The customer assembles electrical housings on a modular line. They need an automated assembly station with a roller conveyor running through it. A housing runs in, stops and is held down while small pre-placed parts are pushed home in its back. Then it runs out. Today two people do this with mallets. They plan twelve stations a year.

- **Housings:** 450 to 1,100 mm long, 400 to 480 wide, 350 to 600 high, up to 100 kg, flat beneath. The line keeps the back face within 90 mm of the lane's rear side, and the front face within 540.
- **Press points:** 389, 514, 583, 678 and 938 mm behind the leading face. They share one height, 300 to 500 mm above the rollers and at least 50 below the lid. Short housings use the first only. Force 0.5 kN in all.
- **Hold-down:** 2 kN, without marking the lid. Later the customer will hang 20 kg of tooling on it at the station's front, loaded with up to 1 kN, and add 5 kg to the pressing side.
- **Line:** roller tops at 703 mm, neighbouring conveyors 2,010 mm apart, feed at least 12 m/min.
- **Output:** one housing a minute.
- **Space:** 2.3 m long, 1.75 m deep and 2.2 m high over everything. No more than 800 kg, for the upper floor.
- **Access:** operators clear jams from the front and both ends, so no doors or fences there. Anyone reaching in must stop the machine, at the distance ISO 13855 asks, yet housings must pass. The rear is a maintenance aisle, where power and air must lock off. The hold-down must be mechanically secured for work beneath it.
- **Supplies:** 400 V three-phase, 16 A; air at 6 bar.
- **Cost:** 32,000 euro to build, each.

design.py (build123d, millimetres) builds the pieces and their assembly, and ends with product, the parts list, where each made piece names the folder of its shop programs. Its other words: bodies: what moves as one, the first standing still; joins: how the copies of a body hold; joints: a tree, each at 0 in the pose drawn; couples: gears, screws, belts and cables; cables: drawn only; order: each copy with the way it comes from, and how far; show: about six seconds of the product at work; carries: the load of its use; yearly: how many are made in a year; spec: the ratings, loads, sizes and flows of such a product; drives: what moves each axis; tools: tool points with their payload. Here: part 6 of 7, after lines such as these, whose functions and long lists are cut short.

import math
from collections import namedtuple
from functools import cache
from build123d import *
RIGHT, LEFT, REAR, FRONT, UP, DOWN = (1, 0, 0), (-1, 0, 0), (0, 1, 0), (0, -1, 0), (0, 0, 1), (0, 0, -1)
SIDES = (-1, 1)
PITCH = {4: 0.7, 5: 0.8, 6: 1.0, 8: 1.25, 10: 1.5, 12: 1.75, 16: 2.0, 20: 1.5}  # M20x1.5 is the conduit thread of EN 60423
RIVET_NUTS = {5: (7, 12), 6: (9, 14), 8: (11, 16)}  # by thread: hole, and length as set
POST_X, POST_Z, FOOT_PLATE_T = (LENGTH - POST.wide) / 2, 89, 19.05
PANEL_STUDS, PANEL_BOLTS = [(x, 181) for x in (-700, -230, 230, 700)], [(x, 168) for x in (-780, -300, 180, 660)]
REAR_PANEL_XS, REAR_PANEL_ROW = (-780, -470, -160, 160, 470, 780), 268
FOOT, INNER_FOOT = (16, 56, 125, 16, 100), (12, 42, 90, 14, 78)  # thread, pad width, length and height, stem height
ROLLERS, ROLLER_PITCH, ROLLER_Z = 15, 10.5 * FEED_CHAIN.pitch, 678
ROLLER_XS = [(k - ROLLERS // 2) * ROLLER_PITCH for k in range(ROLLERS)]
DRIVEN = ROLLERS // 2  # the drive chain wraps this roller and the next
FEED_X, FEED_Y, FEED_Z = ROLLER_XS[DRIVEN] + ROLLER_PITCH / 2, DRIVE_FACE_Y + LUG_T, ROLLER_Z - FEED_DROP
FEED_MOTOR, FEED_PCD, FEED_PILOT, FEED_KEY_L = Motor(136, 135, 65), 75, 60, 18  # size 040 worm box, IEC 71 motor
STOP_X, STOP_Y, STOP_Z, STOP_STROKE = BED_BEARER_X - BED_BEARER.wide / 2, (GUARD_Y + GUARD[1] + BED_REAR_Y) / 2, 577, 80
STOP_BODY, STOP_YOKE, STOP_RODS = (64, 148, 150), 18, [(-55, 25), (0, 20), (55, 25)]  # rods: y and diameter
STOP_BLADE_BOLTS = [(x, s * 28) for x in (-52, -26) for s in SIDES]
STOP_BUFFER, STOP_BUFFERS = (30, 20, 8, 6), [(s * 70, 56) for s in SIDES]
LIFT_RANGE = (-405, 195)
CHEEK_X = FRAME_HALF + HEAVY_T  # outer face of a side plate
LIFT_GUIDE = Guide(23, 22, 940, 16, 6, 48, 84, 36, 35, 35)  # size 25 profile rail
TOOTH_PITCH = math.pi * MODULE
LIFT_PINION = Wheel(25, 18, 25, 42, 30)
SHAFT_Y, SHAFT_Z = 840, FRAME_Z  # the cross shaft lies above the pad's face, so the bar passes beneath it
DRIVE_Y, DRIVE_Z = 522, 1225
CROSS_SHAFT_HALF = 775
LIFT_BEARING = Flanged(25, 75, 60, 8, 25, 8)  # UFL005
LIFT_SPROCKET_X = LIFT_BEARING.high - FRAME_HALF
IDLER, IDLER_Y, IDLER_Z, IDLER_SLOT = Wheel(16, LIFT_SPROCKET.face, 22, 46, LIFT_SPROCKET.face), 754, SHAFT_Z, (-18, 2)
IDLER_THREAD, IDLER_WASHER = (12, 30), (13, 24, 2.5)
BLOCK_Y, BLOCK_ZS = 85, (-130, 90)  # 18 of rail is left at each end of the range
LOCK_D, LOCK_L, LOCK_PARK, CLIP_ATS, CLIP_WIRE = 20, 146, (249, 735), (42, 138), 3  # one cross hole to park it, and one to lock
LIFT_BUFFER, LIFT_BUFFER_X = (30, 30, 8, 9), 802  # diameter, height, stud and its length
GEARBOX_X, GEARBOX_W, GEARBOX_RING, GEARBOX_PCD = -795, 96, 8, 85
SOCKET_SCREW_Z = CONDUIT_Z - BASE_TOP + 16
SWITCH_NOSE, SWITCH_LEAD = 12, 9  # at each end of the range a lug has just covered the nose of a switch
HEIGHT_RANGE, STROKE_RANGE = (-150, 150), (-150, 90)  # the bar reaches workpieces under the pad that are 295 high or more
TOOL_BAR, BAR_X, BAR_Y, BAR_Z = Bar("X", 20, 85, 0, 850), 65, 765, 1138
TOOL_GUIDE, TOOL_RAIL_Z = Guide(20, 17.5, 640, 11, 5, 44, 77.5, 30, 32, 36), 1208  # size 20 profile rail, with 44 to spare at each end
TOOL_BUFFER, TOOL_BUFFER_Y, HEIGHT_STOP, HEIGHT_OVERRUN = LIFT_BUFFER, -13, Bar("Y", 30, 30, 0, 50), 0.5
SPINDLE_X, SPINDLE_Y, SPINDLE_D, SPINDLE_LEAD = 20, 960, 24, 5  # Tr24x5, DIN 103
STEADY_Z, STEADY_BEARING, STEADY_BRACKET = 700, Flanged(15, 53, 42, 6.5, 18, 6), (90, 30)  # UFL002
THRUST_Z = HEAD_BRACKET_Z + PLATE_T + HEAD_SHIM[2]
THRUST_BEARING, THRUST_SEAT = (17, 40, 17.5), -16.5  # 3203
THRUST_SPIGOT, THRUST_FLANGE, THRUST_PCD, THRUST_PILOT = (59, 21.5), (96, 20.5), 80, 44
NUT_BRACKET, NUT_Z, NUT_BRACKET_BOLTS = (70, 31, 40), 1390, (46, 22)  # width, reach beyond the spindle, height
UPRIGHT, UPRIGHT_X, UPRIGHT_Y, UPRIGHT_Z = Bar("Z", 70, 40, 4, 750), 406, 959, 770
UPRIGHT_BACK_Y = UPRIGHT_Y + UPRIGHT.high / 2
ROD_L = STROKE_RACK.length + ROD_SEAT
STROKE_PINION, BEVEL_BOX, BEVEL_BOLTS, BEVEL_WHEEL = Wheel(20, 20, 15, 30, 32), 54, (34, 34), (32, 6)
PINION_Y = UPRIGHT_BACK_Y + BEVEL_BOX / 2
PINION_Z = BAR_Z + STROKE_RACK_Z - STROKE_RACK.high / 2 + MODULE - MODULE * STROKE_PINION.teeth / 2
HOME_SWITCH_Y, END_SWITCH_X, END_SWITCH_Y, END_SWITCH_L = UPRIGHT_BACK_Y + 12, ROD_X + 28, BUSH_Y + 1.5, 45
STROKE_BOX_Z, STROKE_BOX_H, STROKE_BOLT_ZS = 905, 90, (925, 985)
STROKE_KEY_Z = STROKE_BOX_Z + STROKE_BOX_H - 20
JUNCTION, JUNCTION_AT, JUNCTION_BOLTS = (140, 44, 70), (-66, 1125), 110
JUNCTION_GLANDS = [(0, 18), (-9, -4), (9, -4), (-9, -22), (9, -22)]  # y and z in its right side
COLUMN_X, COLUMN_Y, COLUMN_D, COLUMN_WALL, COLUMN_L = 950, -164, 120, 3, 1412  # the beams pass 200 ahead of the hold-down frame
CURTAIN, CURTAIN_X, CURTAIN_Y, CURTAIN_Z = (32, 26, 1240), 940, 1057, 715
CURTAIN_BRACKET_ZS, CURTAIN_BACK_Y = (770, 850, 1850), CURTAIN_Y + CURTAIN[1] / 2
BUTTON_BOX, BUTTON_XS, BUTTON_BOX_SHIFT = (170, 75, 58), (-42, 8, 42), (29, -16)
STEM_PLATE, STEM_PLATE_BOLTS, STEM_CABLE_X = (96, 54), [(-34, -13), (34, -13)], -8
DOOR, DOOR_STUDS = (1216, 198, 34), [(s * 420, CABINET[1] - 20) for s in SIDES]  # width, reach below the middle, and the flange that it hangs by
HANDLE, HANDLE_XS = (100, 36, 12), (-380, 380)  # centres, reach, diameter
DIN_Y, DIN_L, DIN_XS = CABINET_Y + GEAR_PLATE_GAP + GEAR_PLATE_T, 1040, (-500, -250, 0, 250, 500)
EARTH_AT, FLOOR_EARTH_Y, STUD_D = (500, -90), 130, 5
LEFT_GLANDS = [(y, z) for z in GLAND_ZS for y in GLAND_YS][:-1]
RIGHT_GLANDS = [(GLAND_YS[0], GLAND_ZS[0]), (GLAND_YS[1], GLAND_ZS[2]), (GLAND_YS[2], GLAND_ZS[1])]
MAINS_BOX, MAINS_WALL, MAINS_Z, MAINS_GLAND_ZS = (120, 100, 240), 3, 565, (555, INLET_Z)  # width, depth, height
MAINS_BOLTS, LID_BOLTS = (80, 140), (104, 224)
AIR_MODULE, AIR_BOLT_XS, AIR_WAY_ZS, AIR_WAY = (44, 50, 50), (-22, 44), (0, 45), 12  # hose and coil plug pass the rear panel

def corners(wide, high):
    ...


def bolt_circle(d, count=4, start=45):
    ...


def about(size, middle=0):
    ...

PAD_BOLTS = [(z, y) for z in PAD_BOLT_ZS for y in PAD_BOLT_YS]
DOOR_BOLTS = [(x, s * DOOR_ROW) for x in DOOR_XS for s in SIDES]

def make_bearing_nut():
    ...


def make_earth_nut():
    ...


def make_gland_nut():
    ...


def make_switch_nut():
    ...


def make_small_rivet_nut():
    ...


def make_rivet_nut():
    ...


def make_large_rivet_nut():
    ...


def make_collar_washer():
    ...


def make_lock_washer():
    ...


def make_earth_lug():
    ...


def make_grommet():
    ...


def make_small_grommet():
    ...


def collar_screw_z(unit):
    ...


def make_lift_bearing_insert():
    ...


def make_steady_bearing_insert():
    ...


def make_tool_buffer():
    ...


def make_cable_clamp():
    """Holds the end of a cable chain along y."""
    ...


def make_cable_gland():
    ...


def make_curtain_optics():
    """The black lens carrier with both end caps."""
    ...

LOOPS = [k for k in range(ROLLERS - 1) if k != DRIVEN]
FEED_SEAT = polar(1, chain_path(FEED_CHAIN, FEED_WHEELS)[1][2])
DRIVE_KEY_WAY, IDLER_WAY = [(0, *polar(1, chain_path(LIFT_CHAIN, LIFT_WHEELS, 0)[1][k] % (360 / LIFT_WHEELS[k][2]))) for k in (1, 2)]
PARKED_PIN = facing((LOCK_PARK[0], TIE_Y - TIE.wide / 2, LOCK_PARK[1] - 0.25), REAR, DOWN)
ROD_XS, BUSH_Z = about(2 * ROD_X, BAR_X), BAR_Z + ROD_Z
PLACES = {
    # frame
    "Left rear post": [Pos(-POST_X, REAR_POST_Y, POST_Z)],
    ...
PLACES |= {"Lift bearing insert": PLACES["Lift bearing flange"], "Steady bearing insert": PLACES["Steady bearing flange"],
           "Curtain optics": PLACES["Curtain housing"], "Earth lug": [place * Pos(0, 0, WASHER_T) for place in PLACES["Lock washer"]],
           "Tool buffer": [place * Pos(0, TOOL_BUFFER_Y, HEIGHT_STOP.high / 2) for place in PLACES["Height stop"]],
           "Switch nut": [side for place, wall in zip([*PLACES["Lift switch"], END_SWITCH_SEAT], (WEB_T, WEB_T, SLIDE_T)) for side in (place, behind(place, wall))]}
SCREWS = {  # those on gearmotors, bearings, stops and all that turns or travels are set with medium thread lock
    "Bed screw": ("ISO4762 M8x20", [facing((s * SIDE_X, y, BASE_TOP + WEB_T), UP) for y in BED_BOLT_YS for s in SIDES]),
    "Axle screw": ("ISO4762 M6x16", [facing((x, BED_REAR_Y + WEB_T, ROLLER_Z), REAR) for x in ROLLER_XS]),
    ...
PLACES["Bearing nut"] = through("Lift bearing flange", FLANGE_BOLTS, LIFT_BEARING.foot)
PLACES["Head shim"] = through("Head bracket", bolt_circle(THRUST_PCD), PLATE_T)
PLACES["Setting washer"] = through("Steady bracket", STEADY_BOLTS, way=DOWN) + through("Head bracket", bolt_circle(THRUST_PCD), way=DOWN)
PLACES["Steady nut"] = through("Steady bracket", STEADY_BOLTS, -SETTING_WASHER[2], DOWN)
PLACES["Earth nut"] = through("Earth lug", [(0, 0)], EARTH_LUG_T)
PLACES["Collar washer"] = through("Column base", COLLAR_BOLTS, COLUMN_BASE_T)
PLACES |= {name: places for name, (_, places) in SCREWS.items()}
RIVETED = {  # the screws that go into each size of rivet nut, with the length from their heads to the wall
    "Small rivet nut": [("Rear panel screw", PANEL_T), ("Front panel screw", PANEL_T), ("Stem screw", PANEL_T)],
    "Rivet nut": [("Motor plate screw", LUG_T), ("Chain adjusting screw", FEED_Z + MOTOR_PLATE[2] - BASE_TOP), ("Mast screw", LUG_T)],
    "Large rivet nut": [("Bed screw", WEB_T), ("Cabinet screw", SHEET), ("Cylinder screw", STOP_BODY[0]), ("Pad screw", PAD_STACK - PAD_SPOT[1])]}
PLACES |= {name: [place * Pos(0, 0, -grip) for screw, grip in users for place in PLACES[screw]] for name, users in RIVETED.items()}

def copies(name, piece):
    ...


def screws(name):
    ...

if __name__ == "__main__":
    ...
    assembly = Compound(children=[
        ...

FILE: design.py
        *copies("Lock washer", make_lock_washer()),  # Lock washer
        *copies("Grommet", make_grommet()),  # Grommet
        *copies("Small grommet", make_small_grommet()),  # Small grommet
        *copies("Cable gland", make_cable_gland()),  # Cable gland
        *copies("Gland nut", make_gland_nut()),  # Gland nut
        *copies("Cable clamp", make_cable_clamp()),  # Cable clamp
        *copies("Lift bearing insert", make_lift_bearing_insert()),  # Lift bearing insert
        *copies("Steady bearing insert", make_steady_bearing_insert()),  # Steady bearing insert
        *copies("Curtain optics", make_curtain_optics()),  # Curtain optics
        *copies("Earth lug", make_earth_lug()),  # Earth lug
        *copies("Tool buffer", make_tool_buffer()),  # Tool buffer
        *copies("Switch nut", make_switch_nut()),  # Switch nut
        *copies("Bearing nut", make_bearing_nut()),  # Bearing nut
        *copies("Earth nut", make_earth_nut()),  # Earth nut
        *copies("Collar washer", make_collar_washer()),  # Collar washer
        *screws("Bed screw"),  # Bed screw
        *screws("Axle screw"),  # Axle screw
        *screws("Guard screw"),  # Guard screw
        *screws("Drive guard screw"),  # Drive guard screw
        *screws("Feed gear screw"),  # Feed gear screw
        *screws("Motor plate screw"),  # Motor plate screw
        *screws("Chain adjusting screw"),  # Chain adjusting screw
        *screws("Cylinder screw"),  # Cylinder screw
        *screws("Blade screw"),  # Blade screw
        *screws("Valve screw"),  # Valve screw
        *screws("Hub screw"),  # Hub screw
        *screws("Eye screw"),  # Eye screw
        *screws("Front panel screw"),  # Front panel screw
        *screws("Pad screw"),  # Pad screw
        *screws("Lift rail screw"),  # Lift rail screw
        *screws("Rack screw"),  # Rack screw
        *screws("Lift block screw"),  # Lift block screw
        *screws("Lug screw"),  # Lug screw
        *screws("Bearing screw"),  # Bearing screw
        *screws("Locking screw"),  # Locking screw
        *screws("Cartridge screw"),  # Cartridge screw
        *screws("Load pin screw"),  # Load pin screw
        *screws("Torque arm screw with thread lock"),  # Torque arm screw with thread lock
        *screws("Shaft cap screw"),  # Shaft cap screw
        *screws("Set screw"),  # Set screw
        *screws("Chain cover screw"),  # Chain cover screw
        *screws("Barrier screw"),  # Barrier screw
        *screws("Column cover screw"),  # Column cover screw
        *screws("Clip screw"),  # Clip screw
        *screws("Mast screw"),  # Mast screw
        *screws("Mast panel screw"),  # Mast panel screw
        *screws("Pane screw"),  # Pane screw
        *screws("Tool rail screw"),  # Tool rail screw
        *screws("Tool block screw"),  # Tool block screw
        *screws("Height stop screw"),  # Height stop screw
        *screws("Clamp screw"),  # Clamp screw
        *screws("Switch screw"),  # Switch screw
        *screws("Steady screw"),  # Steady screw
        *screws("Steady bolt"),  # Steady bolt
        *screws("Head screw"),  # Head screw
        *screws("Nut flange screw"),  # Nut flange screw
        *screws("Bracket screw"),  # Bracket screw
        *screws("Junction screw"),  # Junction screw
        *screws("Housing screw"),  # Housing screw
        *screws("Upright screw with thread lock"),  # Upright screw with thread lock
        *screws("Presence screw"),  # Presence screw
        *screws("Bar screw"),  # Bar screw
        *screws("Tail screw"),  # Tail screw
        *screws("Anvil screw"),  # Anvil screw
        *screws("Column screw"),  # Column screw
        *screws("Collar screw"),  # Collar screw
        *screws("Levelling screw"),  # Levelling screw
        *screws("Curtain screw"),  # Curtain screw
        *screws("Stem screw"),  # Stem screw
        *screws("Box screw"),  # Box screw
        *screws("Cabinet screw"),  # Cabinet screw
        *screws("Mounting screw"),  # Mounting screw
        *screws("Inlet screw"),  # Inlet screw
        *screws("DIN rail screw"),  # DIN rail screw
        *screws("Door screw"),  # Door screw
        *screws("Handle screw"),  # Handle screw
        *screws("Mains box screw"),  # Mains box screw
        *screws("Lid screw"),  # Lid screw
        *screws("Air unit screw"),  # Air unit screw
        *screws("Rear panel screw"),  # Rear panel screw
        *copies("Small rivet nut", make_small_rivet_nut()),  # Small rivet nut
        *copies("Rivet nut", make_rivet_nut()),  # Rivet nut
        *copies("Large rivet nut", make_large_rivet_nut()),  # Large rivet nut
    ])


# ================================================================ what each piece is
BLUE, PALE, GREY, YELLOW = "#17406e paint", "#d9dadb paint", "#8f918e paint", "#d9bd12 paint"
ZINC, STEEL, ALUMINIUM, BLACK = "zinc steel", "steel", "aluminium", "black plastic"
S235, DC01, C45, AL6061 = "mild steel S235", "steel DC01", "steel C45", "aluminium 6061-T6"
MADE = [
    (S235, BLUE, ["Left rear post", "Right rear post", "Front post", "Panel stay", "Foot plate", "Low side rail", "Top side rail", "Long rail", "Drive rail",
                  "Rear rail", "Sill", "Bed bearer", "Low bearer", "Front beam", "Side beam", "Rear beam", "Beam flange", "Stirrup", "Guide column",
                  "Column plate", "Left guide pad", "Column web", "Column tie", "Head bracket", "Head rib", "Steady bracket", "Cable arm", "Shelf", "Shelf gusset",
                  "Front bed rail", "Rear bed rail", "Axle strip", "Motor plate", "Carriage beam", "Left side plate", "Right side plate",
                  "Frame side", "Frame cross", "Frame tab", "Sloping arm", "Sensor rail", "Guard nose"]),
    (DC01, BLUE, ["Side panel", "Front panel", "Rear panel", "Chain guard", "Chain tray", "Guard end", "Drive guard", "Lift chain cover"]),
    (S235, PALE, ["Right guide pad", "Button stem", "Stem plate"]),
    (S235, "#b4b5b9 paint", ["Left mast", "Right mast", "Mast tie", "Rail pad", "Mast lug", "Height stop"]),
    (DC01, PALE, ["Column cover", "Column skirt", "Cabinet body", "Left cabinet end", "Right cabinet end", "Cabinet door"]),
    (DC01, "#9a9ba0 paint", ["Mast panel"]),
    (DC01, "black paint", ["Curtain bracket"]),
    ("galvanised steel DX51D", ZINC, ["Mounting plate", "Block shim", "Pad shim", "Pane clamp"]),
    (S235, ZINC, ["Roller axle", "Roller tube", "Roller cap", "Stop blade", "Stop lug", "Torque arm", "Tail link", "Conduit"]),
    ("structural steel S355", ZINC, ["Sprocket head"]),
    (C45, ZINC, ["Service pin", "Shaft cap"]),
    (C45, STEEL, ["Feed sprocket", "Lift sprocket", "Lift pinion", "Lift rack", "Cross shaft", "Drive shaft", "Stroke shaft", "Stroke pinion", "Stroke rack"]),
    ("hardened shaft steel", STEEL, ["Stroke rod"]),
    (AL6061, ALUMINIUM, ["Nut bracket", "Thrust housing", "Slide plate", "Bush housing", "Bush spacer", "Shaft bracket", "Spacer block", "Tool bar",
                         "Press button", "Column collar"]),
    (AL6061, "black paint", ["Column base", "Column cap"]),
    ("aluminium 6063-T6", ALUMINIUM, ["Upright"]),
    ("aluminium 6063-T6", YELLOW, ["Mirror column"]),
    ("PET", "clear", ["Left pane", "Rear pane", "Right pane", "Tail hood", "Hood cap"]),
    ("rubber NBR", "black rubber", ["Bar facing"]),
    ("foam", "black rubber", ["Hold-down pad", "Door gasket"]),
]


def thread(d, at, way, length, male=False, pitch=None):
    return {"male": male, "d": d, "pitch": pitch or PITCH[d], "from": list(at), "to": list(Vector(at) + Vector(way) * length)}


def bought(what, finish, material, grams, threads=()):
    return {"bought": what, "finish": finish, "material": material, "grams": grams, **({"threads": list(threads)} if threads else {})}


def block_threads(guide):
    return [thread(guide.screw, (x, y, guide.height), DOWN, 1.5 * guide.screw) for x, y in corners(guide.across, guide.along)]


def collar_threads(unit):
    return [thread(4, (0, unit.bore / 2 + 7, collar_screw_z(unit)), FRONT, 7)]


FEED_UNIT = "geared motor, worm size 040, 400 V 0.25 kW 1400 rpm, 15:1, 20 N m"
LIFT_UNIT = "geared motor, two worm stages, 400 V 0.25 kW 1400 rpm, 75:1, 70 N m, hollow shaft 25, brake 5 N m, encoder 1024 pulses"
HEIGHT_UNIT = "geared motor, worm size 030, 400 V 0.18 kW 1400 rpm, 5:1, 5.2 N m, hollow shaft 14, brake 2 N m, encoder 1024 pulses"
STROKE_UNIT = "geared motor, two worm stages, 400 V 0.12 kW 1400 rpm, 60:1, 22 N m, hollow shaft 14, brake 2 N m, encoder 1024 pulses"
BEVEL_UNIT = "bevel gearbox size 54, 1:1, 35 N m, input shaft 14, hollow output 15"
STOP_UNIT = "guided stopper air cylinder, bore 50, stroke 80, 4 bar, guide rods 25 in plain bushes, with throttle fittings"
CARTRIDGE_UNIT = "flanged steel bearing cartridge with two ball bearings 6205-2RS"
IDLER_UNIT = "idler sprocket for two chains 08B-1, 16 teeth, on sealed ball bearings, with stud M12"
VALVE_UNIT = "5/2 solenoid valve G1/8 with push-in fittings, silencers and plug, spring return, 24 V 2 W"
SPINDLE_UNIT = "lead screw Tr24x5 with bronze flange nut, ends machined"
CURTAIN_UNIT = "safety light curtain type 4, 14 mm, 1200 high, with partial muting, sender and receiver, 24 V 5 W"
ROLLER_UNIT = "sealed conveyor ball bearing, 11 hexagon x 32 x 9"
BOUGHT = {
    "Foot pad": bought("levelling foot M16 with anchor lug", BLACK, "PA6-GF30", 150),
    "Foot stem": bought("levelling foot M16 with anchor lug", ZINC, STEEL, 150, [thread(FOOT[0], (0, 0, FOOT[4]), DOWN, 64, True)]),
    "Foot nut": {"bought": "ISO4035 M16"},
    "Inner foot pad": bought("levelling foot M12 with anchor lug", BLACK, "PA6-GF30", 65),
    "Inner foot stem": bought("levelling foot M12 with anchor lug", ZINC, STEEL, 65, [thread(INNER_FOOT[0], (0, 0, INNER_FOOT[4]), DOWN, 50, True)]),
    "Inner foot nut": {"bought": "ISO4032 M12"},
    "Bearing nut": {"bought": "ISO4032 M8"},
    "Earth nut": {"bought": "ISO4032 M5"},
    "Steady nut": {"bought": "ISO4032 M6"},
    "Idler nut": {"bought": "ISO4032 M12"},
    "Idler washer": {"bought": "ISO7089 M12"},
    "Hanging stud": bought("self-clinching plain stud 5 x 12 with ribbed head", ZINC, STEEL, 2.3),
    "Setting washer": bought("thick washer DIN 7349 6.4 x 17 x 3", ZINC, STEEL, 4.6),
    "Head shim": bought("peelable shim 6.4 x 18 x 1", STEEL, STEEL, 1.7),
    "Cover spacer": bought("spacer sleeve 4.3 x 12 x 12", ALUMINIUM, ALUMINIUM, 3),
    "Pin knob": bought("mushroom knob 32 with steel stud M8", BLACK, "bakelite", 22, [thread(8, (0, 0, 0), DOWN, 12, True)]),
    "Pin clip": bought("spring clip DIN 11024, wire 3", ZINC, "spring steel", 6) | {"flexible": True},
    "Door handle": bought("bow handle 12, centres 100, M5", "black paint", ALUMINIUM, 47, [thread(5, (0, y, 0), UP, 12) for y in about(HANDLE[0])]),
    **{name: bought(f"blind rivet nut M{d}, countersunk and knurled", ZINC, STEEL, grams, [thread(d, (0, 0, -RIVET_NUTS[d][1]), UP, d + 1)])
       for name, d, grams in zip(RIVETED, RIVET_NUTS, (1.7, 3.7, 5.5))},
    "Switch nut": bought("sensor locknut M12x1", "chrome", "brass", 4, [thread(SWITCH_NOSE, (0, 0, 0), UP, 4, pitch=1)]),
    "Earth stud": {"bought": "STUD M5x12"},
    "Earth weld stud": bought("weld stud ISO 13918 M5x10", STEEL, STEEL, 1.5, [thread(STUD_D, (0, 0, 0), UP, 10, True)]),
    "Collar washer": bought("thick washer 6.4 x 14 x 2", ZINC, STEEL, 2),
    "Rack dowel": {"bought": "ISO2338 6x30"},
    "Circlip": bought("circlip DIN 472 32 x 1.2", "blackened steel", "spring steel", 2) | {"flexible": True},
    "Thrust circlip": bought("circlip DIN 472 40 x 1.75", "blackened steel", "spring steel", 5) | {"flexible": True},
    "Lock washer": bought("serrated lock washer DIN 6798 A 5.3", ZINC, STEEL, 0.3),
    "Earth lug": bought("ring lug M5, DIN 46234", "chrome", "copper", 1),
    "Pane sleeve": bought("flanged spacer sleeve 4.4 x 7 x 5", ZINC, STEEL, 2.4),
    "Grommet": bought("rubber grommet for a 25 mm hole", "black rubber", "rubber EPDM", 2),
    "Small grommet": bought("rubber grommet for a 16 mm hole", "black rubber", "rubber EPDM", 1),
    "Roller bearing outer": bought(ROLLER_UNIT, STEEL, STEEL, 22),
    "Roller bearing inner": bought(ROLLER_UNIT, STEEL, STEEL, 18),
    "Chain loop": bought("roller chain ISO 083, 12.7 mm pitch, 34 links", "blackened steel", STEEL, 185),
    "Feed chain": bought("roller chain ISO 083, 12.7 mm pitch, 62 links", "blackened steel", STEEL, 335),
    "Lift chain": bought("roller chain ISO 08B-1, 12.7 mm pitch, 74 links, matched pair", "blackened steel", STEEL, 650),
    "Feed gearmotor": bought(FEED_UNIT, GREY, ALUMINIUM, 8200, [thread(6, (x, 0, z), REAR, 12) for x, z in bolt_circle(FEED_PCD)]),
    "Feed output": bought(FEED_UNIT, STEEL, STEEL, 570),
    "Feed key": bought("parallel key DIN 6885 A 6x6x18", STEEL, STEEL, 5),
    "Lift key": bought("parallel key DIN 6885 A 8x7x25", STEEL, STEEL, 10),
    "Sprocket key": bought("parallel key DIN 6885 A 8x7x40", STEEL, STEEL, 17),
    "Gearbox key": bought("parallel key DIN 6885 A 8x7x63", STEEL, STEEL, 27),
    "Small key": bought("parallel key DIN 6885 A 5x5x25", STEEL, STEEL, 5),
    "Pinion key": bought("parallel key DIN 6885 A 5x5x25", STEEL, STEEL, 5),
    "Stop cylinder": bought(STOP_UNIT, ALUMINIUM, ALUMINIUM, 3000),
    "Stop yoke": bought(STOP_UNIT, STEEL, STEEL, 2500, [thread(8, (x, y, STOP_YOKE), DOWN, 16) for x, y in STOP_BLADE_BOLTS]),
    "Stop valve": bought(VALVE_UNIT, ALUMINIUM, ALUMINIUM, 110),
    "Solenoid": bought(VALVE_UNIT, BLACK, "PA6-GF30", 60),
    "Air service unit": bought("air service unit: lockable shut-off valve, filter regulator, monitored dump valve with soft start, 24 V 3 W", ALUMINIUM, ALUMINIUM, 1100,
                               [*[thread(5, (x, 0, 0), REAR, 12) for x in AIR_BOLT_XS], thread(16, (1.5 * AIR_MODULE[0], AIR_MODULE[1] / 2, 0), LEFT, 16, pitch=1.5)]),
    "Air inlet": bought("air coupling plug M16x1.5", "brass", "brass", 40, [thread(16, (0, 0, 0), DOWN, 14, True, 1.5)]),
    "Photo eye": bought("diffuse photoelectric sensor, 24 V 0.7 W", BLACK, "ABS", 30),
    "Muting sensor": bought("photoelectric muting sensor with background suppression, 24 V 0.7 W", BLACK, "ABS", 30),
    "Load pin": bought("flanged load measuring pin 2 kN with amplifier, 24 V 0.5 W", STEEL, STEEL, 210),
    "Presence sensor": bought("photoelectric distance sensor with swivel head, 24 V 0.7 W", ALUMINIUM, ALUMINIUM, 50),
    "Light barrier": bought("retro-reflective photoelectric sensor, 24 V 1 W", GREY, ALUMINIUM, 160),
    "Reflector": bought("self-adhesive prism reflector, 50 mm", "white plastic", "acrylic", 7),
    "Proximity switch": bought("inductive limit switch, flat housing, 12 mm on all metals, 24 V 0.3 W", "grey plastic", "PBT-GF30", 45),
    "Lift switch": bought("inductive limit switch with M12x1 nose, 4 mm, 24 V 0.3 W", ALUMINIUM, ALUMINIUM, 110, [thread(SWITCH_NOSE, (0, 0, 7), DOWN, 23, True, 1)]),
    "End switch": bought("inductive limit switch, barrel M12x1, non-flush, 10 mm, 24 V 0.3 W", "chrome", "brass", 25, [thread(SWITCH_NOSE, (0, 0, 0), UP, END_SWITCH_L, True, 1)]),
    "Lift rail": bought("profile rail ISO 12090, size 25, 940 long", STEEL, STEEL, 3020),

    "Lift block": bought("profile rail block ISO 12090, size 25, slim, with wipers", STEEL, STEEL, 420, block_threads(LIFT_GUIDE)),
    "Tool rail": bought("profile rail ISO 12090, size 20, 640 long", STEEL, STEEL, 1420),
    "Tool block": bought("profile rail block ISO 12090, size 20, slim, with wipers", STEEL, STEEL, 300, block_threads(TOOL_GUIDE)),
    "Lift buffer": bought("rubber-metal buffer 30 x 30 with steel stud M8", "black rubber", "rubber NR", 40, [thread(8, (0, 0, 0), DOWN, LIFT_BUFFER[3], True)]),
    "Tool buffer": bought("rubber-metal buffer 30 x 30 with steel stud M8", "black rubber", "rubber NR", 40, [thread(8, (0, 0, 0), DOWN, TOOL_BUFFER[3], True)]),
    "Stop buffer": bought("rubber-metal buffer 30 x 20 with steel stud M8", "black rubber", "rubber NR", 30, [thread(8, (0, 0, 0), DOWN, STOP_BUFFER[3], True)]),
    "Stroke buffer": bought("buffer ring 19.5 x 40 x 5", "black rubber", "rubber NBR", 6),
    "Tube plug": bought("ribbed tube plug 60 x 60", BLACK, "LDPE", 16),
    "Post plug": bought("ribbed tube plug 80 x 80", "#17406e plastic", "LDPE", 26),
    "Stem bush": bought("ribbed tube plug 35 x 25 with cable bush", "grey plastic", "LDPE", 5),
    "Lift bearing flange": bought("flange ball bearing unit UFL005, self-aligning, with locking collar", ZINC, "zinc", 150),
    "Lift bearing insert": bought("flange ball bearing unit UFL005, self-aligning, with locking collar", STEEL, STEEL, 90, collar_threads(LIFT_BEARING)),
    "Drive bearing housing": bought(CARTRIDGE_UNIT, "blackened steel", STEEL, 1250),
    "Drive bearing sleeve": bought(CARTRIDGE_UNIT, STEEL, STEEL, 250),
    "Idler sprocket": bought(IDLER_UNIT, ZINC, STEEL, 380),
    "Idler stud": bought(IDLER_UNIT, ZINC, STEEL, 280, [thread(IDLER_THREAD[0], (0, 0, 0), UP, 24, True)]),
    "Steady bearing flange": bought("flange ball bearing unit UFL002, self-aligning, with locking collar", ZINC, "zinc", 60),
    "Steady bearing insert": bought("flange ball bearing unit UFL002, self-aligning, with locking collar", STEEL, STEEL, 40, collar_threads(STEADY_BEARING)),
    "Lift gearmotor": bought(LIFT_UNIT, GREY, ALUMINIUM, 12500, [thread(8, (0, y, z), LEFT, 14) for y, z in bolt_circle(GEARBOX_PCD)]),
    "Lift output": bought(LIFT_UNIT, STEEL, STEEL, 760),
    "Lift seal": bought(LIFT_UNIT, "black paint", STEEL, 120),
    "Lift cowl": bought(LIFT_UNIT, GREY, STEEL, 400),
    "Lift brake": bought(LIFT_UNIT, "blackened steel", STEEL, 1200),
    "Lift encoder": bought(LIFT_UNIT, ALUMINIUM, ALUMINIUM, 250),
    "Torque bush": bought("rubber bush with inner steel sleeve, 12 x 24 x 14", "black rubber", "rubber NR", 15),
    "Lead screw": bought(SPINDLE_UNIT, STEEL, STEEL, 3500, [thread(THRUST_BEARING[0], (0, 0, 28), DOWN, 12, True, 1)]),
    "Lead nut": bought(SPINDLE_UNIT, "bronze", "phosphor bronze", 440),
    "Thrust bearing outer": bought("double-row angular-contact ball bearing 3203-2RS", STEEL, STEEL, 65),
    "Thrust bearing inner": bought("double-row angular-contact ball bearing 3203-2RS", STEEL, STEEL, 35),
    "Spindle locknut": bought("self-locking shaft nut GUK M17x1", STEEL, STEEL, 20, [thread(THRUST_BEARING[0], (0, 0, 0), UP, 8.5, pitch=1)]),
    "Height gearmotor": bought(HEIGHT_UNIT, GREY, ALUMINIUM, 5200, [thread(6, (x, y, 0), UP, 15) for x, y in bolt_circle(THRUST_PCD)]),
    "Height output": bought(HEIGHT_UNIT, STEEL, STEEL, 160),
    "Height cowl": bought(HEIGHT_UNIT, GREY, STEEL, 280),
    "Height brake": bought(HEIGHT_UNIT, "blackened steel", STEEL, 750),
    "Height encoder": bought(HEIGHT_UNIT, ALUMINIUM, ALUMINIUM, 110),
    "Stroke gearmotor": bought(STROKE_UNIT, "#6f716f paint", ALUMINIUM, 6200,
                               [thread(6, (0, UPRIGHT_BACK_Y - PINION_Y, z - STROKE_BOX_Z), REAR, 14) for z in STROKE_BOLT_ZS]),
    "Stroke output": bought(STROKE_UNIT, STEEL, STEEL, 230),
    "Stroke cowl": bought(STROKE_UNIT, "#6f716f paint", STEEL, 200),
    "Stroke brake": bought(STROKE_UNIT, "blackened steel", STEEL, 650),
    "Stroke encoder": bought(STROKE_UNIT, ALUMINIUM, ALUMINIUM, 50),
    "Bevel gearbox": bought(BEVEL_UNIT, ALUMINIUM, ALUMINIUM, 650, [thread(6, (x, -BEVEL_BOX / 2, z), REAR, 12) for x, z in corners(*BEVEL_BOLTS)]),
    "Bevel input": bought(BEVEL_UNIT, STEEL, STEEL, 240),
    "Bevel output": bought(BEVEL_UNIT, STEEL, STEEL, 130),
    "Ball bushing": bought("linear ball bushing LM20UU, sealed", STEEL, STEEL, 90),
    "Stop collar": bought("slit clamp collar 20 x 40 x 15 with its screw", ZINC, STEEL, 100),
    "Mirror": bought("mirror glass 83 x 1400 x 4, on foam tape", "chrome", "glass", 1160),
    "Curtain housing": bought(CURTAIN_UNIT, "#cfc838 paint", ALUMINIUM, 1000, [thread(4, (0, CURTAIN[1] / 2, z - CURTAIN_Z), FRONT, 9) for z in CURTAIN_BRACKET_ZS]),
    "Curtain optics": bought(CURTAIN_UNIT, BLACK, "PC", 400),
    "Button box": bought("push-button enclosure, three holes, IP65", "#e2e2e0 plastic", "PC", 260,
                         [thread(4, (x - BUTTON_BOX_SHIFT[0], y - BUTTON_BOX_SHIFT[1], 0), UP, 11) for x, y in STEM_PLATE_BOLTS]),
    "Emergency stop": bought("emergency stop button 40 mm, two NC contacts, 24 V, with its clamp ring", "#c8142a plastic", "PA6", 60),
    "Stop button": bought("red push button 22 mm, NC contact, 24 V, with its clamp ring", "#b0202e plastic", "PA6", 30),
    "Reset button": bought("blue push button 22 mm, two NO contacts, 24 V, with its clamp ring", "#1c4f8c plastic", "PA6", 30),
    "Conduit socket": bought("conduit standpipe 16, set-screw type", ZINC, STEEL, 380, [thread(4, (-14, 0, SOCKET_SCREW_Z), RIGHT, 6), thread(20, (0, 0, 0), DOWN, 8, True)]),
    "Conduit clip": bought("conduit clip 16", "#17406e plastic", "PA6", 5),
    "Cable clamp": bought("end bracket of a round cable chain, with strain relief clamp", "black paint", ALUMINIUM, 55),
    "Cable gland": bought("cable gland M16x1.5, nickel-plated", "chrome", "brass", 25, [thread(16, (0, 0, 0), DOWN, 9, True, 1.5)]),
    "Gland nut": bought("gland locknut M16x1.5", "chrome", "brass", 5, [thread(16, (0, 0, 0), UP, 4, pitch=1.5)]),
    "Junction box": bought("terminal box with power and signal connectors, 400 V", ALUMINIUM, ALUMINIUM, 550,
                           [*[thread(5, (x, 0, 0), FRONT, 12) for x in about(JUNCTION_BOLTS)],
                            thread(16, (JUNCTION[0] / 2, -JUNCTION[1] / 2, JUNCTION_GLANDS[0][1]), LEFT, 10, pitch=1.5)]),
    "Sensor hub": bought("sensor distribution box, eight keyed M12 sockets, 24 V", BLACK, "PBT-GF30", 280),
    "Clinch nut": {"bought": "CLINCH M5"},
    "Standoff": {"bought": "STANDOFF M5x10"},
    "DIN rail": bought("top-hat rail EN 60715 35 x 7.5", ZINC, STEEL, 370),
    "Inverter": bought("frequency inverter 3 x 400 V, 1.3 A, with safe torque off", "dark grey plastic", "PC-ABS V0", 1000),
    "Brake relay": bought("brake relay with rectifier, switching the DC side, 24 V coil, 400 V 1 A", "grey plastic", "PA6 V0", 80),
    "PLC": bought("PLC controller 24 V 12 W, Ethernet, three encoder inputs, two analogue inputs", "dark grey plastic", "PC-ABS V0", 600),
    "Safety relay": bought("two-channel safety relay 24 V 3 W", "yellow plastic", "PC-ABS V0", 320),
    "Muting controller": bought("two-channel safety controller with six muting inputs and restart interlock, 24 V 4 W", "yellow plastic", "PC-ABS V0", 340),
    "Mains box": bought("insulating enclosure 120 x 240 x 100, IP65, lower part", "grey plastic", "PC V0", 400,
                        [thread(4, (x, MAINS_BOX[1], z), FRONT, 12) for x, z in corners(*LID_BOLTS)]),
    "Mains lid": bought("insulating enclosure 120 x 240, IP65, cover with cut-outs", "grey plastic", "PC V0", 95),
    "Fuse terminal": bought("fuse terminal with fuse 5 x 20, 24 V 4 A", "grey plastic", "PA6 V0", 30),
    "Power supply": bought("power supply 400 V to 24 V 5 A", ALUMINIUM, ALUMINIUM, 650),
    "Contactor": bought("contactor 400 V 9 A, 24 V coil", "grey plastic", "PA6 V0", 300),
    "Breaker": bought("circuit breaker with residual-current trip type B, four-pole, 400 V 6 A", "white plastic", "PA6 V0", 480),
    "Terminal block": bought("terminal block, L1 L2 L3 N and earth, 400 V 24 A", "grey plastic", "PA6 V0", 120),
    "Isolator": bought("lockable main switch, three-pole, 400 V 20 A", "#c8142a plastic", "PA6 V0", 220, [thread(22, (0, 0, 12), DOWN, 12, True, 1)]),
    "Isolator nut": bought("switch locknut M22x1", "yellow plastic", "PA6", 3, [thread(22, (0, 0, 0), UP, 5, pitch=1)]),
    "Mains inlet": bought("mains inlet IEC 60309, 400 V 16 A, five pins with earth", "#c8142a plastic", "PA6 V0", 170),
    "Inlet nut": {"bought": "ISO4032 M5"},
}
PIECES = {name: {"folder": name.lower().replace(" ", "_").replace("-", "_"), "material": material, "finish": finish} for material, finish, names in MADE for name in names}
PIECES["Foot plate"]["threads"] = [thread(FOOT[0], (0, 0, 0), UP, FOOT_PLATE_T)]
PIECES |= BOUGHT | {name: {"bought": standard} for name, (standard, _) in SCREWS.items()}


def every(*names):
    """The copies of the named pieces; a copy's own name stands for itself."""
    return [copy for name in names for copy in ([f"{name}-{k + 1}" for k in range(len(PLACES[name]))] if name in PLACES else [name])]


def some(name, *numbers):
    return [f"{name}-{k}" for k in numbers]


# ================================================================ what moves
LIFT_MOTOR_PARTS = ["Lift gearmotor", "Lift seal", "Lift cowl", "Lift brake", "Lift encoder"]
STROKE_MOTOR_PARTS = ["Stroke gearmotor", "Stroke cowl", "Stroke brake", "Stroke encoder"]
NUMBERS = range(1, ROLLERS + 1)
BODIES = {
    "frame": ["Left rear post-1"],
    "feed shaft": every("Feed output", "Feed key", "Feed sprocket", "Set screw-5"),
    **{f"roller {k}": [f"Roller tube-{k}", f"Sprocket head-{k}", f"Roller cap-{k}", *some("Roller bearing outer", 2 * k - 1, 2 * k)] for k in NUMBERS},
    "stop": every("Stop yoke", "Stop blade", "Stop buffer", "Blade screw"),
    "carriage": every("Carriage beam", "Left side plate", "Right side plate", "Frame side", "Frame cross", "Frame tab", "Sloping arm", "Hold-down pad",
                      "Tube plug", "Stop lug", "Lug screw", "Lift block", "Block shim", "Lift block screw", "Lift bearing flange", "Bearing screw",
                      "Drive bearing housing", "Cartridge screw", "Idler stud", "Idler washer", "Idler nut", "Load pin", "Load pin screw", "Cover spacer",
                      "Bearing nut", *LIFT_MOTOR_PARTS, "Torque arm", "Torque bush", "Torque arm screw with thread lock", "Lift chain", "Lift chain cover",
                      "Chain cover screw", "Light barrier", "Barrier screw", "Reflector", "Cable clamp-3", *some("Clamp screw", 5, 6)),
    "cross shaft": every("Cross shaft", "Lift pinion", "Lift sprocket-1", "Lift key", "Sprocket key-1", *some("Set screw", 1, 2, 3),
                         "Lift bearing insert", *some("Locking screw", 1, 2)),
    "drive shaft": every("Drive shaft", "Lift output", "Lift sprocket-2", "Sprocket key-2", "Gearbox key", "Set screw-4", "Shaft cap", "Shaft cap screw",
                         "Drive bearing sleeve"),
    "idler": every("Idler sprocket"),
    "service pin": every("Service pin", "Pin knob", "Pin clip"),
    "spindle": every("Lead screw", "Thrust bearing inner", "Steady bearing insert-1", "Locking screw-3", "Spindle locknut", "Small key-2", "Height output"),
    "tool slide": every("Slide plate", "Tool block", "Tool block screw", "Nut bracket", "Lead nut", "Nut flange screw", "Bracket screw", "Junction box",
                        "Junction screw", "Bush housing", "Ball bushing", "Bush spacer", "Circlip", "Housing screw", "Grommet-9",
                        "Shaft bracket", "Steady bearing flange-2", "Steady screw", "Spacer block", "Upright", "Upright screw with thread lock",
                        "Presence sensor", "Presence screw", *STROKE_MOTOR_PARTS, "Bevel gearbox", "Proximity switch-3", *some("Switch screw", 5, 6),
                        "End switch", *some("Switch nut", 5, 6), *some("Cable gland", 15, 16, 20), *some("Gland nut", 15, 16),
                        "Cable clamp-4", *some("Clamp screw", 7, 8)),
    "bevel input": every("Bevel input", "Stroke output", "Small key-1"),
    "stroke shaft": every("Stroke shaft", "Bevel output", "Stroke pinion", "Pinion key", *some("Set screw", 6, 7), "Steady bearing insert-2", "Locking screw-4"),
    "tool bar": every("Tool bar", "Bar facing", "Press button", "Anvil screw", "Bar screw", "Stroke rod", "Stop collar", "Stroke buffer", "Stroke rack",
                      "Tail link", "Tail screw"),
}


def hinge(name, on, moves, at, axis):
    return {"name": name, "type": "hinge", "on": on, "moves": moves, "at": at, "axis": axis}


def slide(name, on, moves, at, axis, travel):
    return hinge(name, on, moves, at, axis) | {"type": "slide", "range": travel}


# The curtain guards the front and both ends; panel, panes and hoods close the rear, where an aisle serves the main switch and the cabinet.
# The controller lowers the carriage past the bar, or raises the bar past the carriage, only with the bar withdrawn.
WITHDRAWN = {"after": {"bar stroke": STROKE_RANGE[0]}}
JOINTS = [
    hinge("feed", "frame", "feed shaft", (FEED_X, FEED_Y, FEED_Z), REAR),
    *[hinge(f"roller {k}", "frame", f"roller {k}", (x, STOP_Y, ROLLER_Z), REAR) for k, x in zip(NUMBERS, ROLLER_XS)],
    slide("stop", "frame", "stop", (STOP_X - STOP_BODY[0] / 2, STOP_Y, STOP_Z), UP, (0, STOP_STROKE)),
    slide("lift", "frame", "carriage", (0, SHAFT_Y + BLOCK_Y, DRIVE_Z), UP, LIFT_RANGE) | WITHDRAWN,
    hinge("lift pinions", "carriage", "cross shaft", (0, SHAFT_Y, SHAFT_Z), RIGHT),
    hinge("lift idler", "carriage", "idler", (LIFT_SPROCKET_X, IDLER_Y, IDLER_Z), RIGHT),
    hinge("lift drive", "carriage", "drive shaft", (-CHEEK_X, DRIVE_Y, DRIVE_Z), RIGHT),
    slide("bar height", "frame", "tool slide", (SPINDLE_X, SPINDLE_Y, NUT_Z), UP, HEIGHT_RANGE) | WITHDRAWN,
    hinge("spindle", "frame", "spindle", (SPINDLE_X, SPINDLE_Y, THRUST_Z), UP),
    slide("bar stroke", "tool slide", "tool bar", (BAR_X, PINION_Y, BUSH_Z), FRONT, STROKE_RANGE),
    hinge("stroke pinions", "tool slide", "stroke shaft", (UPRIGHT_X, PINION_Y, PINION_Z), RIGHT),
    hinge("stroke drive", "tool slide", "bevel input", (UPRIGHT_X, PINION_Y, STROKE_KEY_Z), UP),
    hinge("parked pin", "frame", "service pin", tuple(PARKED_PIN.position), REAR) | {"slack": True},
]


def chained(k):
    """Roller k follows its neighbour on the side of the drive."""
    if k - 1 in (DRIVEN, DRIVEN + 1):
        return {"follows": f"roller {k}", "drive": "feed", "between": [f"Sprocket head-{k}", "Feed sprocket-1"], "belt": "Feed chain-1"}
    near = k + 1 if k <= DRIVEN else k - 1
    return {"follows": f"roller {k}", "drive": f"roller {near}", "between": some("Sprocket head", k, near), "belt": f"Chain loop-{LOOPS.index(min(k, near) - 1) + 1}"}


COUPLES = [
    *[chained(k) for k in sorted(NUMBERS, key=lambda k: abs(k - DRIVEN - 1.5))],
    {"follows": "lift pinions", "drive": "lift", "ratio": -360 / (TOOTH_PITCH * LIFT_PINION.teeth), "between": ["Lift pinion-1", "Lift rack-1"]},
    *[{"follows": "lift drive", "drive": "lift pinions", "between": some("Lift sprocket", 2, 1), "belt": chain} for chain in every("Lift chain")],
    *[{"follows": "lift idler", "drive": "lift pinions", "between": ["Idler sprocket-1", "Lift sprocket-1"], "belt": chain, "crossed": True} for chain in every("Lift chain")],
    {"follows": "spindle", "drive": "bar height", "ratio": -360 / SPINDLE_LEAD, "between": ["Lead screw-1", "Lead nut-1"], "unit": True},
    {"follows": "stroke pinions", "drive": "bar stroke", "ratio": 360 / (TOOTH_PITCH * STROKE_PINION.teeth), "between": ["Stroke pinion-1", "Stroke rack-1"]},
    {"follows": "stroke drive", "drive": "stroke pinions", "ratio": 1, "between": ["Bevel input-1", "Bevel output-1"], "unit": True},
]
DRIVES = [
    {"joint": "feed", "by": ["Feed gearmotor-1", "Feed output-1"], "rated": 19, "peak": 30, "speed": 560},
    {"joint": "lift", "by": ["Lift gearmotor-1", "Lift output-1"], "rated": 2650, "peak": 4000, "speed": 49, "brake": True},
    {"joint": "bar height", "by": ["Height gearmotor-1", "Height output-1"], "rated": 2000, "peak": 3000, "speed": 23, "brake": True},
    {"joint": "bar stroke", "by": ["Stroke gearmotor-1", "Stroke output-1"], "rated": 1000, "peak": 1500, "speed": 49, "brake": True},
    {"joint": "stop", "by": ["Stop cylinder-1", "Stop yoke-1"], "rated": 700, "peak": 780, "speed": 200},
]


# ================================================================ joins
def joined(how, *pairs):
    """Joins the copies of two pieces in turn; where one has fewer copies, each takes its share of the other's."""
    joins = []
    for first, second in pairs:
        a, b = every(first), every(second)
        count = max(len(a), len(b))
        joins += [[a[k * len(a) // count], b[k * len(b) // count], how] for k in range(count)]
    return joins


def set_in(how, name, holders):
    """Joins each copy of a nut or stud to its own holder."""
    return [[copy, holder, how] for copy, holder in zip(every(name), every(*holders), strict=True)]


POSTS = every("Front post", "Left rear post", "Right rear post")
JOINS = [
    # MAG fillet welds; side panels and rail pads are stitched, roller heads and the cabinet TIG welded
    *[[f"{name}-{k + 1}", post, how] for k, post in enumerate(POSTS) for name, how in (("Post plug", "press"), ("Foot plate", "weld"))],
    *[[post, f"{name}-{k % 2 + 1}", "weld"] for k, post in enumerate(POSTS) for name in ("Low side rail", "Top side rail")],
    *[[post, copy, "weld"] for k, post in enumerate(POSTS[2:], 1) for copy in every("Rear rail", "Sill", "Rear beam", f"Beam flange-{k}", f"Column web-{k}")],
    *[[f"Stirrup-{k}", "Long rail-1" if k < 3 else "Rear rail-1", "weld"] for k in range(1, 5)],
    *[[f"Column plate-{k}", copy, "weld"] for k in (1, 2) for copy in (f"Top side rail-{k}", "Long rail-2")],
    *[[f"Column plate-{k + 1}", f"Guide column-{k % 2 + 1}", "weld"] for k in range(4)],
    *joined("weld", ("Front beam", "Front post"), ("Side beam", "Front post"), ("Side beam", "Beam flange"), ("Long rail-1", "Low side rail"),
            ("Long rail-2", "Top side rail"), ("Drive rail", "Top side rail"), ("Bed bearer", "Drive rail"), ("Bed bearer", "Long rail-2"),
            ("Low bearer", "Long rail-1"), ("Low bearer", "Rear rail"), ("Side panel", "Low side rail"), ("Side panel", "Top side rail"),
            ("Sensor rail", "Top side rail"), ("Sensor rail", "Bed bearer"), ("Guard nose", "Guard end-1"),
            ("Column web", "Guide column"), ("Column tie", "Guide column"), ("Head bracket", "Rear beam"),
            ("Head rib", "Rear beam"), ("Head rib", "Head bracket"), ("Panel stay", "Drive rail"),
            ("Chain tray", "Top side rail"), ("Earth weld stud", "Rear rail"),
            ("Steady bracket", "Sill"), ("Cable arm", "Rear beam"), ("Shelf", "Front post"), ("Shelf gusset", "Front post"), ("Shelf gusset", "Shelf"),
            ("Axle strip", "Front bed rail"), ("Guard end", "Chain guard"), ("Sprocket head", "Roller tube"),
            ("Frame cross-1", "Frame side"), ("Frame cross-2", "Frame side"), ("Frame tab", "Frame cross-2"), ("Sloping arm", "Frame side"),
            ("Sloping arm", "Carriage beam"), ("Left side plate", "Frame side-1"), ("Right side plate", "Frame side-2"),
            ("Left side plate", "Carriage beam"), ("Right side plate", "Carriage beam"),
            ("Mast tie", "Left mast"), ("Mast tie", "Right mast"), ("Rail pad-1", "Left mast"), ("Rail pad-2", "Right mast"),
            ("Mast lug-1", "Mast tie-1"), ("Mast lug-2", "Mast tie-1"), ("Mast lug-3", "Mast tie-2"),
            ("Stem plate", "Button stem"), ("Left cabinet end", "Cabinet body"), ("Right cabinet end", "Cabinet body")),
    *[[f"Roller bearing outer-{2 * k - end}", f"{name}-{k}", "press"] for k in NUMBERS for end, name in enumerate(("Roller cap", "Sprocket head"))],
    *joined("press", ("Tube plug", "Frame side"), ("Torque bush", "Torque arm"), ("Thrust bearing outer", "Thrust housing"),
            ("Thrust bearing inner", "Lead screw"), ("Standoff", "Cabinet body"), ("Rack dowel-1", "Left guide pad"), ("Rack dowel-2", "Right guide pad")),
    *set_in("press", "Clinch nut", len(DOOR_BOLTS) * ["Cabinet body"] + len(DIN_XS) * ["Mounting plate"] + 4 * ["Rear panel"]),
    *set_in("press", "Hanging stud", len(DOOR_STUDS) * ["Cabinet body"] + len(PANEL_STUDS) * ["Chain tray"]),
    *set_in("press", "Stroke buffer", 2 * ["Stroke rod"]),
    *set_in("press", "Earth stud", ["Mounting plate", "Cabinet body", "Cabinet door", "Rear panel"]),
    *set_in("crimp", "Small rivet nut", len(REAR_PANEL_XS) * ["Rear rail", "Sill"] + len(PANEL_BOLTS) * ["Long rail-1"] + 2 * ["Button stem"]),
    *set_in("crimp", "Rivet nut", 5 * ["Drive rail"] + 4 * ["Sill"] + 2 * ["Rear beam"]),
    *set_in("crimp", "Large rivet nut", 2 * ["Top side rail"] + some("Low bearer", 1, 1, 2, 2) + 4 * ["Bed bearer-2"] + sorted(len(PAD_BOLTS) * every("Guide column"))),
    *joined("clamp", ("Stop collar", "Stroke rod"), ("Pin clip", "Service pin"),
            ("Emergency stop", "Button box"), ("Stop button", "Button box"), ("Reset button", "Button box")),
    *joined("glue", ("Hold-down pad", "Frame cross-2"), ("Bar facing", "Tool bar"), ("Mirror", "Mirror column"), ("Reflector", "Lift chain cover"),
            ("Roller cap", "Roller tube"), ("Door gasket", "Cabinet door"), ("Tail hood-1", "Left pane"), ("Tail hood-2", "Right pane"), ("Hood cap", "Tail hood")),
]
SWITCHGEAR = every("Inverter", "Brake relay", "PLC", "Muting controller", "Safety relay", "Fuse terminal", "Power supply", "Contactor", "Breaker", "Terminal block")
JOINS += [[copy, "DIN rail-1", "snap"] for copy in SWITCHGEAR]


# ================================================================ order of assembly
def put(way, travel, *names):
    """A list of moves in place of travel is the path outward."""
    return {"put": every(*names), **({"path": travel} if isinstance(travel, list) else {"from": list(way), "travel": travel})}


def first(*names):
    return {"put": every(*names)}


def fit(*names, travel=None, sense=1):
    """Steps that bring the copies in along their own z axis; sense -1 for what enters from its -z side."""
    ways = {}
    for copy in every(*names):
        name, _, number = copy.rpartition("-")
        way = tuple(round(sense * v, 6) + 0.0 for v in Plane(PLACES[name][int(number) - 1]).z_dir)
        length = travel or (int(SCREWS[name][0].split("x")[1]) + 2 if name in SCREWS else 30)
        ways.setdefault((way, length), []).append(copy)
    return [put(way, length, *group) for (way, length), group in ways.items()]


def singly(*steps):
    return [step | {"put": [copy]} for step in steps for copy in step["put"]]


def aside(name, way, travel, *steps):
    """A group that is built on the bench and then put in."""
    return [{"group": name, "steps": list(steps)}, put(way, travel, f"@{name}")]


def roller_steps(k):
    bearings = [put(way, 15, f"Roller bearing outer-{n}", f"Roller bearing inner-{n}") for n, way in ((2 * k - 1, FRONT), (2 * k, REAR))]
    return aside(f"roller {k}", UP, 80, first(f"Roller tube-{k}"), put(FRONT, 20, f"Sprocket head-{k}"), put(REAR, 20, f"Roller cap-{k}"),
                 *bearings, put(REAR, 600, f"Roller axle-{k}"))


def foot_steps(name, k):
    return aside(f"{name.lower()} {k}", DOWN, 40, first(f"{name} pad-{k}", f"{name} stem-{k}"), put(UP, 45, f"{name} nut-{k}"))


def switch_steps(copy, k, way):
    """A threaded switch goes in with one nut, and gets the other behind the wall."""
    return [*aside(f"switch {k}", way, 130, first(copy), *fit(f"Switch nut-{2 * k - 1}", travel=40, sense=-1)), *fit(f"Switch nut-{2 * k}", travel=130)]


def earth_steps(k):
    return [step for name in ("Lock washer", "Earth lug", "Earth nut") for step in fit(f"{name}-{k}")]


def column_steps(k):
    return aside(f"mirror column {k}", UP, 30, first(f"Mirror column-{k}"), put(UP, COLUMN_L, f"Mirror-{k}"), put(DOWN, 20, f"Column base-{k}"),
                 put(UP, 20, f"Column cap-{k}"), *fit(*some("Column screw", *[3 * k - n + end for n in range(3) for end in (0, 6)])))


def between_columns(copies):
    """The left half of the copies, then the right, come down behind the column tie and go outward onto their guide column."""
    half = len(copies) // 2
    return [put(UP, [(-60 * s, 0, 0), (0, 60, 0), (0, 0, 130)], *group) for s, group in zip(SIDES, (copies[:half], copies[half:]))]


def pane_steps(name, k):
    return aside(name.lower(), REAR, 80, first(name), put(REAR, 20, f"Tail hood-{k}"), *fit(*some("Hood cap", 2 * k - 1, 2 * k)))


CLINCH_NUTS, LARGE_NUTS, CURTAIN_BRACKETS = every("Clinch nut"), every("Large rivet nut"), every("Curtain bracket")
CABINET_GLANDS = range(1, len(LEFT_GLANDS + RIGHT_GLANDS) + 1)
ORDER = [
    # the welded frame
    first("Left rear post"), put(RIGHT, 30, "Rear rail", "Sill", "Rear beam"), put(RIGHT, 30, "Right rear post"),
    put(FRONT, 30, "Beam flange", "Head bracket", "Steady bracket", "Cable arm"),
    put(FRONT, 30, "Head rib", "Low side rail", "Top side rail", "Side beam", "Low bearer"),
    put(UP, 100, "Long rail"), put(FRONT, 30, "Bed bearer"), put(UP, 100, "Drive rail"), put(FRONT, 30, "Front post"), put(FRONT, 100, "Front beam"),
    put(UP, 20, "Earth weld stud"), put(DOWN, 20, "Foot plate", "Stirrup"), put(FRONT, 60, "Shelf"), put(FRONT, 200, "Shelf gusset"),
    put(UP, 20, *some("Column plate", 1, 2)), *singly(put(UP, 20, "Guide column")),
    put(UP, 20, *some("Column plate", 3, 4)), put(LEFT, 90, "Column web-1"), put(RIGHT, 90, "Column web-2"), put(FRONT, 60, "Column tie"),
    put(LEFT, 20, "Side panel-1"), put(RIGHT, 20, "Side panel-2"), put(UP, 100, "Panel stay"), put(UP, 20, "Sensor rail"),
    *aside("chain tray", UP, 100, first("Chain tray"), *fit(*every("Hanging stud")[2:], sense=-1)),
    # after painting
    *fit(*every("Small rivet nut")[:-2], "Rivet nut", travel=120), *singly(*fit(*LARGE_NUTS[:-2 * len(PAD_BOLTS)], travel=120)),
    *between_columns(LARGE_NUTS[-2 * len(PAD_BOLTS):]), *earth_steps(5),
    *singly(put(LEFT, [(-20, 0, 0), (0, 0, 120)], *some("Grommet", 10, 11))), *fit("Post plug"),
    *[step for name in ("Foot", "Inner foot") for k in range(1, 5) for step in foot_steps(name, k)],
    put(UP, [(0, 0, 20), (0, -60, 0)], *some("Inner foot nut", 5, 6, 7, 8)),
    # beneath the bed
    *singly(*fit(*some("Grommet", *range(1, 9)), "Small grommet")),
    *aside("feed drive", REAR, [(0, 90, 0), (0, 0, 320)], first("Feed gearmotor", "Feed output"), put(FRONT, 80, "Motor plate"), *fit("Feed gear screw"),
           put((FEED_SEAT[0], 0, FEED_SEAT[1]), 10, "Feed key"), put(FRONT, 40, "Feed sprocket"), *fit("Set screw-5")),
    *fit("Motor plate screw", "Chain adjusting screw"),
    put(LEFT, 40, "Stop cylinder", "Stop yoke"), *fit("Cylinder screw"), *aside("stop blade", UP, 60, first("Stop blade"), *fit("Stop buffer")), *fit("Blade screw"),
    *fit("Stop valve", "Solenoid"), *fit("Sensor hub", "Photo eye", "Muting sensor"), *fit("Valve screw", "Hub screw", "Eye screw"),
    # lift guides
    *between_columns(every("Pad shim")), *between_columns(every("Left guide pad", "Right guide pad")), *between_columns(every("Pad screw")),
    *fit("Lift rail"), *fit("Lift rail screw", travel=45), put(RIGHT, 30, "Lift rack-1"), put(LEFT, 30, "Lift rack-2"), *fit("Rack screw"),
    *fit("Rack dowel", travel=40, sense=-1),
    put(UP, 560, *some("Lift block", 1, 3)), put(UP, 310, *some("Lift block", 2, 4)),
    *switch_steps("Lift switch-1", 1, LEFT), *switch_steps("Lift switch-2", 2, LEFT),
    *fit("Lift buffer", "Conduit socket", *some("Cable clamp", 1, 2)), put(UP, 40, "Conduit"), *fit("Locking screw-5", *some("Clamp screw", 1, 2, 3, 4), travel=60),
    put(UP, 50, "Conduit clip"), *fit("Clip screw"),
    put(RIGHT, 100, "Column cover", "Column skirt"), *fit("Column cover screw"),
    *aside("service pin", FRONT, LOCK_L + 10, first("Service pin"), *fit("Pin knob")), put(UP, 40, "Pin clip"),
    # roller bed
    *aside("roller bed", LEFT, [(0, 0, 30), (-2000, 0, 0)], first("Front bed rail"), put(REAR, 20, "Axle strip"),
           *[step for k in NUMBERS for step in roller_steps(k)], put(REAR, 20, "Rear bed rail"), *fit("Axle screw")),
    *fit("Bed screw"), {"put": every("Chain loop", "Feed chain"), "in_place": "wound"},
    *aside("chain guard", UP, 120, first("Chain guard"), put(DOWN, 60, "Guard end"), put(LEFT, 20, "Guard nose")), *fit("Guard screw"),
    # the base is closed once the feed chain has been laid on from the front
    put(FRONT, 110, "Drive guard"), *fit("Drive guard screw"),
    *aside("front panel", FRONT, [(0, 0, -12), (0, -100, 0), (0, 0, 450), (0, -300, 0)], first("Front panel"),
           *aside("button stand", FRONT, 40, first("Button stem"), *fit("Stem plate"), *fit(*every("Small rivet nut")[-2:], "Stem bush", "Button box"),
                  *fit("Box screw"), *fit("Emergency stop", "Stop button", "Reset button", travel=40)),
           *fit("Stem screw"), *fit("Cable gland-17"), *fit("Gland nut-17")),
    *fit("Front panel screw"),
    # tool unit
    *aside("masts", REAR, 80, first("Left mast"), put(RIGHT, 20, "Mast tie"), put(RIGHT, 20, "Right mast"), put(FRONT, 20, "Rail pad"), put(REAR, 20, "Mast lug")),
    *fit("Mast screw", "Tool rail"), *fit("Tool rail screw"), put(UP, 455, *some("Tool block", 1, 3)), put(UP, 290, *some("Tool block", 2, 4)),
    put(FRONT, 30, "Height stop"), *fit("Height stop screw", travel=60), *fit("Tool buffer", *some("Proximity switch", 1, 2)), *fit(*some("Switch screw", 1, 2, 3, 4)),
    *aside("tool slide", FRONT, 60, first("Slide plate"), put(REAR, 120, "Bush housing"), *fit("Housing screw"),
           *fit("Bush spacer", travel=70), *fit("Ball bushing", travel=55), *fit("Circlip"),
           put(FRONT, 20, "Nut bracket", "Spacer block", "Shaft bracket", "Junction box"), *fit("Junction screw", "Bracket screw"),
           *fit("Cable clamp-4", "Cable gland-20", "Proximity switch-3"), *switch_steps("End switch-1", 3, FRONT),
           *fit("Steady bearing flange-2", "Steady bearing insert-2"), *fit(*some("Switch screw", 5, 6), *some("Clamp screw", 7, 8), "Steady screw"),
           *aside("upright", FRONT, 130, first("Upright"), put(REAR, 30, "Stroke output", *STROKE_MOTOR_PARTS),
                  *aside("bevel gearbox", UP, 60, first("Bevel gearbox", "Bevel input", "Bevel output"), put(RIGHT, 10, "Small key-1")),
                  *fit(*some("Upright screw with thread lock", *range(5, 11))), *fit("Presence sensor", "Grommet-9", *some("Cable gland", 15, 16)),
                  *fit("Presence screw", *some("Gland nut", 15, 16), travel=8)),
           *fit(*some("Upright screw with thread lock", 1, 2, 3, 4)),
           *aside("stroke shaft", RIGHT, 900, first("Stroke shaft"), put(DOWN, 10, "Pinion key-2")), *fit("Locking screw-4", travel=30)),
    *fit("Tool block screw"), put(UP, 80, "Steady bearing flange-1", "Steady bearing insert-1"), *fit("Steady bolt", travel=90),
    *singly(*fit("Setting washer", "Steady nut", travel=110)), *fit("Head shim"),
    put(UP, 1200, "Lead screw", "Lead nut"), *fit("Nut flange screw"),
    *aside("thrust bearing", UP, 120, first("Thrust housing"), put(UP, 45, "Thrust bearing outer", "Thrust bearing inner"), *fit("Thrust circlip")),
    put(UP, 100, "Spindle locknut"), put(RIGHT, 10, "Small key-2"),
    put(UP, 80, "Height gearmotor", "Height output", "Height cowl", "Height brake", "Height encoder"), *singly(*fit("Head screw", travel=110)), *fit("Locking screw-3", travel=30),
    *aside("tool bar", FRONT, 260, first("Tool bar"), put(REAR, 20, "Stroke rod", "Stroke rack"), *fit("Bar screw"), *fit("Stop collar", travel=ROD_L),
           *fit(*some("Stroke buffer", 1, 2), travel=ROD_L)),
    put(DOWN, 10, *some("Pinion key", 1, 3)), put(LEFT, 50, "Stroke pinion-1"), put(RIGHT, 70, "Stroke pinion-2"), *fit(*some("Set screw", 6, 7), travel=30),
    *fit(*some("Stroke buffer", 3, 4)), put(REAR, 40, "Tail link"), *fit("Tail screw"), put(FRONT, 20, "Bar facing"), *fit("Press button"), *fit("Anvil screw"),
    # carriage
    *aside("carriage", FRONT, [(0, -70, 0), (0, 0, 30), (0, -1000, 0)],
           first("Frame side-1"), put(RIGHT, 20, "Frame cross"), put(RIGHT, 20, "Frame side-2"), put(FRONT, 20, "Frame tab"), put(UP, 20, "Sloping arm"),
           put(REAR, 20, "Carriage beam"), put(LEFT, 20, "Left side plate"), put(RIGHT, 20, "Right side plate"),
           *fit("Hold-down pad", "Tube plug", "Light barrier", "Cable clamp-3"), *fit("Barrier screw", *some("Clamp screw", 5, 6)),
           *[step for k in (1, 2) for step in fit(f"Lift bearing flange-{k}", f"Lift bearing insert-{k}")], *fit("Bearing screw"), *fit("Bearing nut"),
           put(RIGHT, 20, "Lift sprocket-1"), put(RIGHT, 2 * CROSS_SHAFT_HALF, "Cross shaft"),
           put(REAR, 10, "Sprocket key-1") | {"aside": {"Lift sprocket-1": [60, 0, 0]}}, put(REAR, 10, "Lift key"), *fit("Lift pinion", travel=40, sense=-1),
           *fit(*some("Set screw", 1, 2)), put(UP, [(0, 0, 12), (0, 200, 0)], "Set screw-3"), *fit(*some("Locking screw", 1, 2), travel=30),
           put(LEFT, 60, "Drive bearing housing", "Drive bearing sleeve"), *fit("Load pin"), *fit("Cartridge screw", "Load pin screw"),
           put(RIGHT, 40, "Idler stud", "Idler sprocket"), *fit("Idler washer"), *fit("Idler nut")),
    put(REAR, 80, "Block shim"), *fit("Lift block screw"), put(REAR, 25, "Stop lug"), *fit("Lug screw"),
    put(LEFT, 130, "Drive shaft"), *singly(put(DRIVE_KEY_WAY, 20, "Gearbox key", "Sprocket key-2")), put(RIGHT, 60, "Lift sprocket-2"), *fit("Set screw-4", travel=20),
    {"put": every("Lift chain"), "in_place": "wound"},
    *aside("lift drive", LEFT, 150, first("Lift output", *LIFT_MOTOR_PARTS), put(RIGHT, 40, "Torque arm"), *fit("Torque arm screw with thread lock", "Torque bush")),
    *fit("Shaft cap"), *fit("Shaft cap screw"), *fit("Cover spacer"), put(DOWN, 190, "Lift chain cover"), *fit("Chain cover screw", "Reflector"),
    # light guard
    put(UP, 20, "Column collar"), *column_steps(1), *column_steps(2), *fit("Collar washer", "Levelling screw"), *fit("Collar screw"),
    put(LEFT, 20, *CURTAIN_BRACKETS[::2]), put(RIGHT, 20, *CURTAIN_BRACKETS[1::2]), *fit(*every("Curtain screw")[:len(CURTAIN_BRACKETS)]),
    put(FRONT, 20, "Curtain housing-1", "Curtain optics-1"), put(FRONT, 20, "Curtain housing-2", "Curtain optics-2"), *fit(*every("Curtain screw")[len(CURTAIN_BRACKETS):]),
    # rear guard
    put(REAR, 20, "Mast panel"), *aside("rear pane", REAR, 30, first("Rear pane"), put(FRONT, 20, "Pane clamp")),
    *pane_steps("Left pane", 1), *pane_steps("Right pane", 2),
    *fit("Pane sleeve"), *fit("Mast panel screw", "Pane screw"),
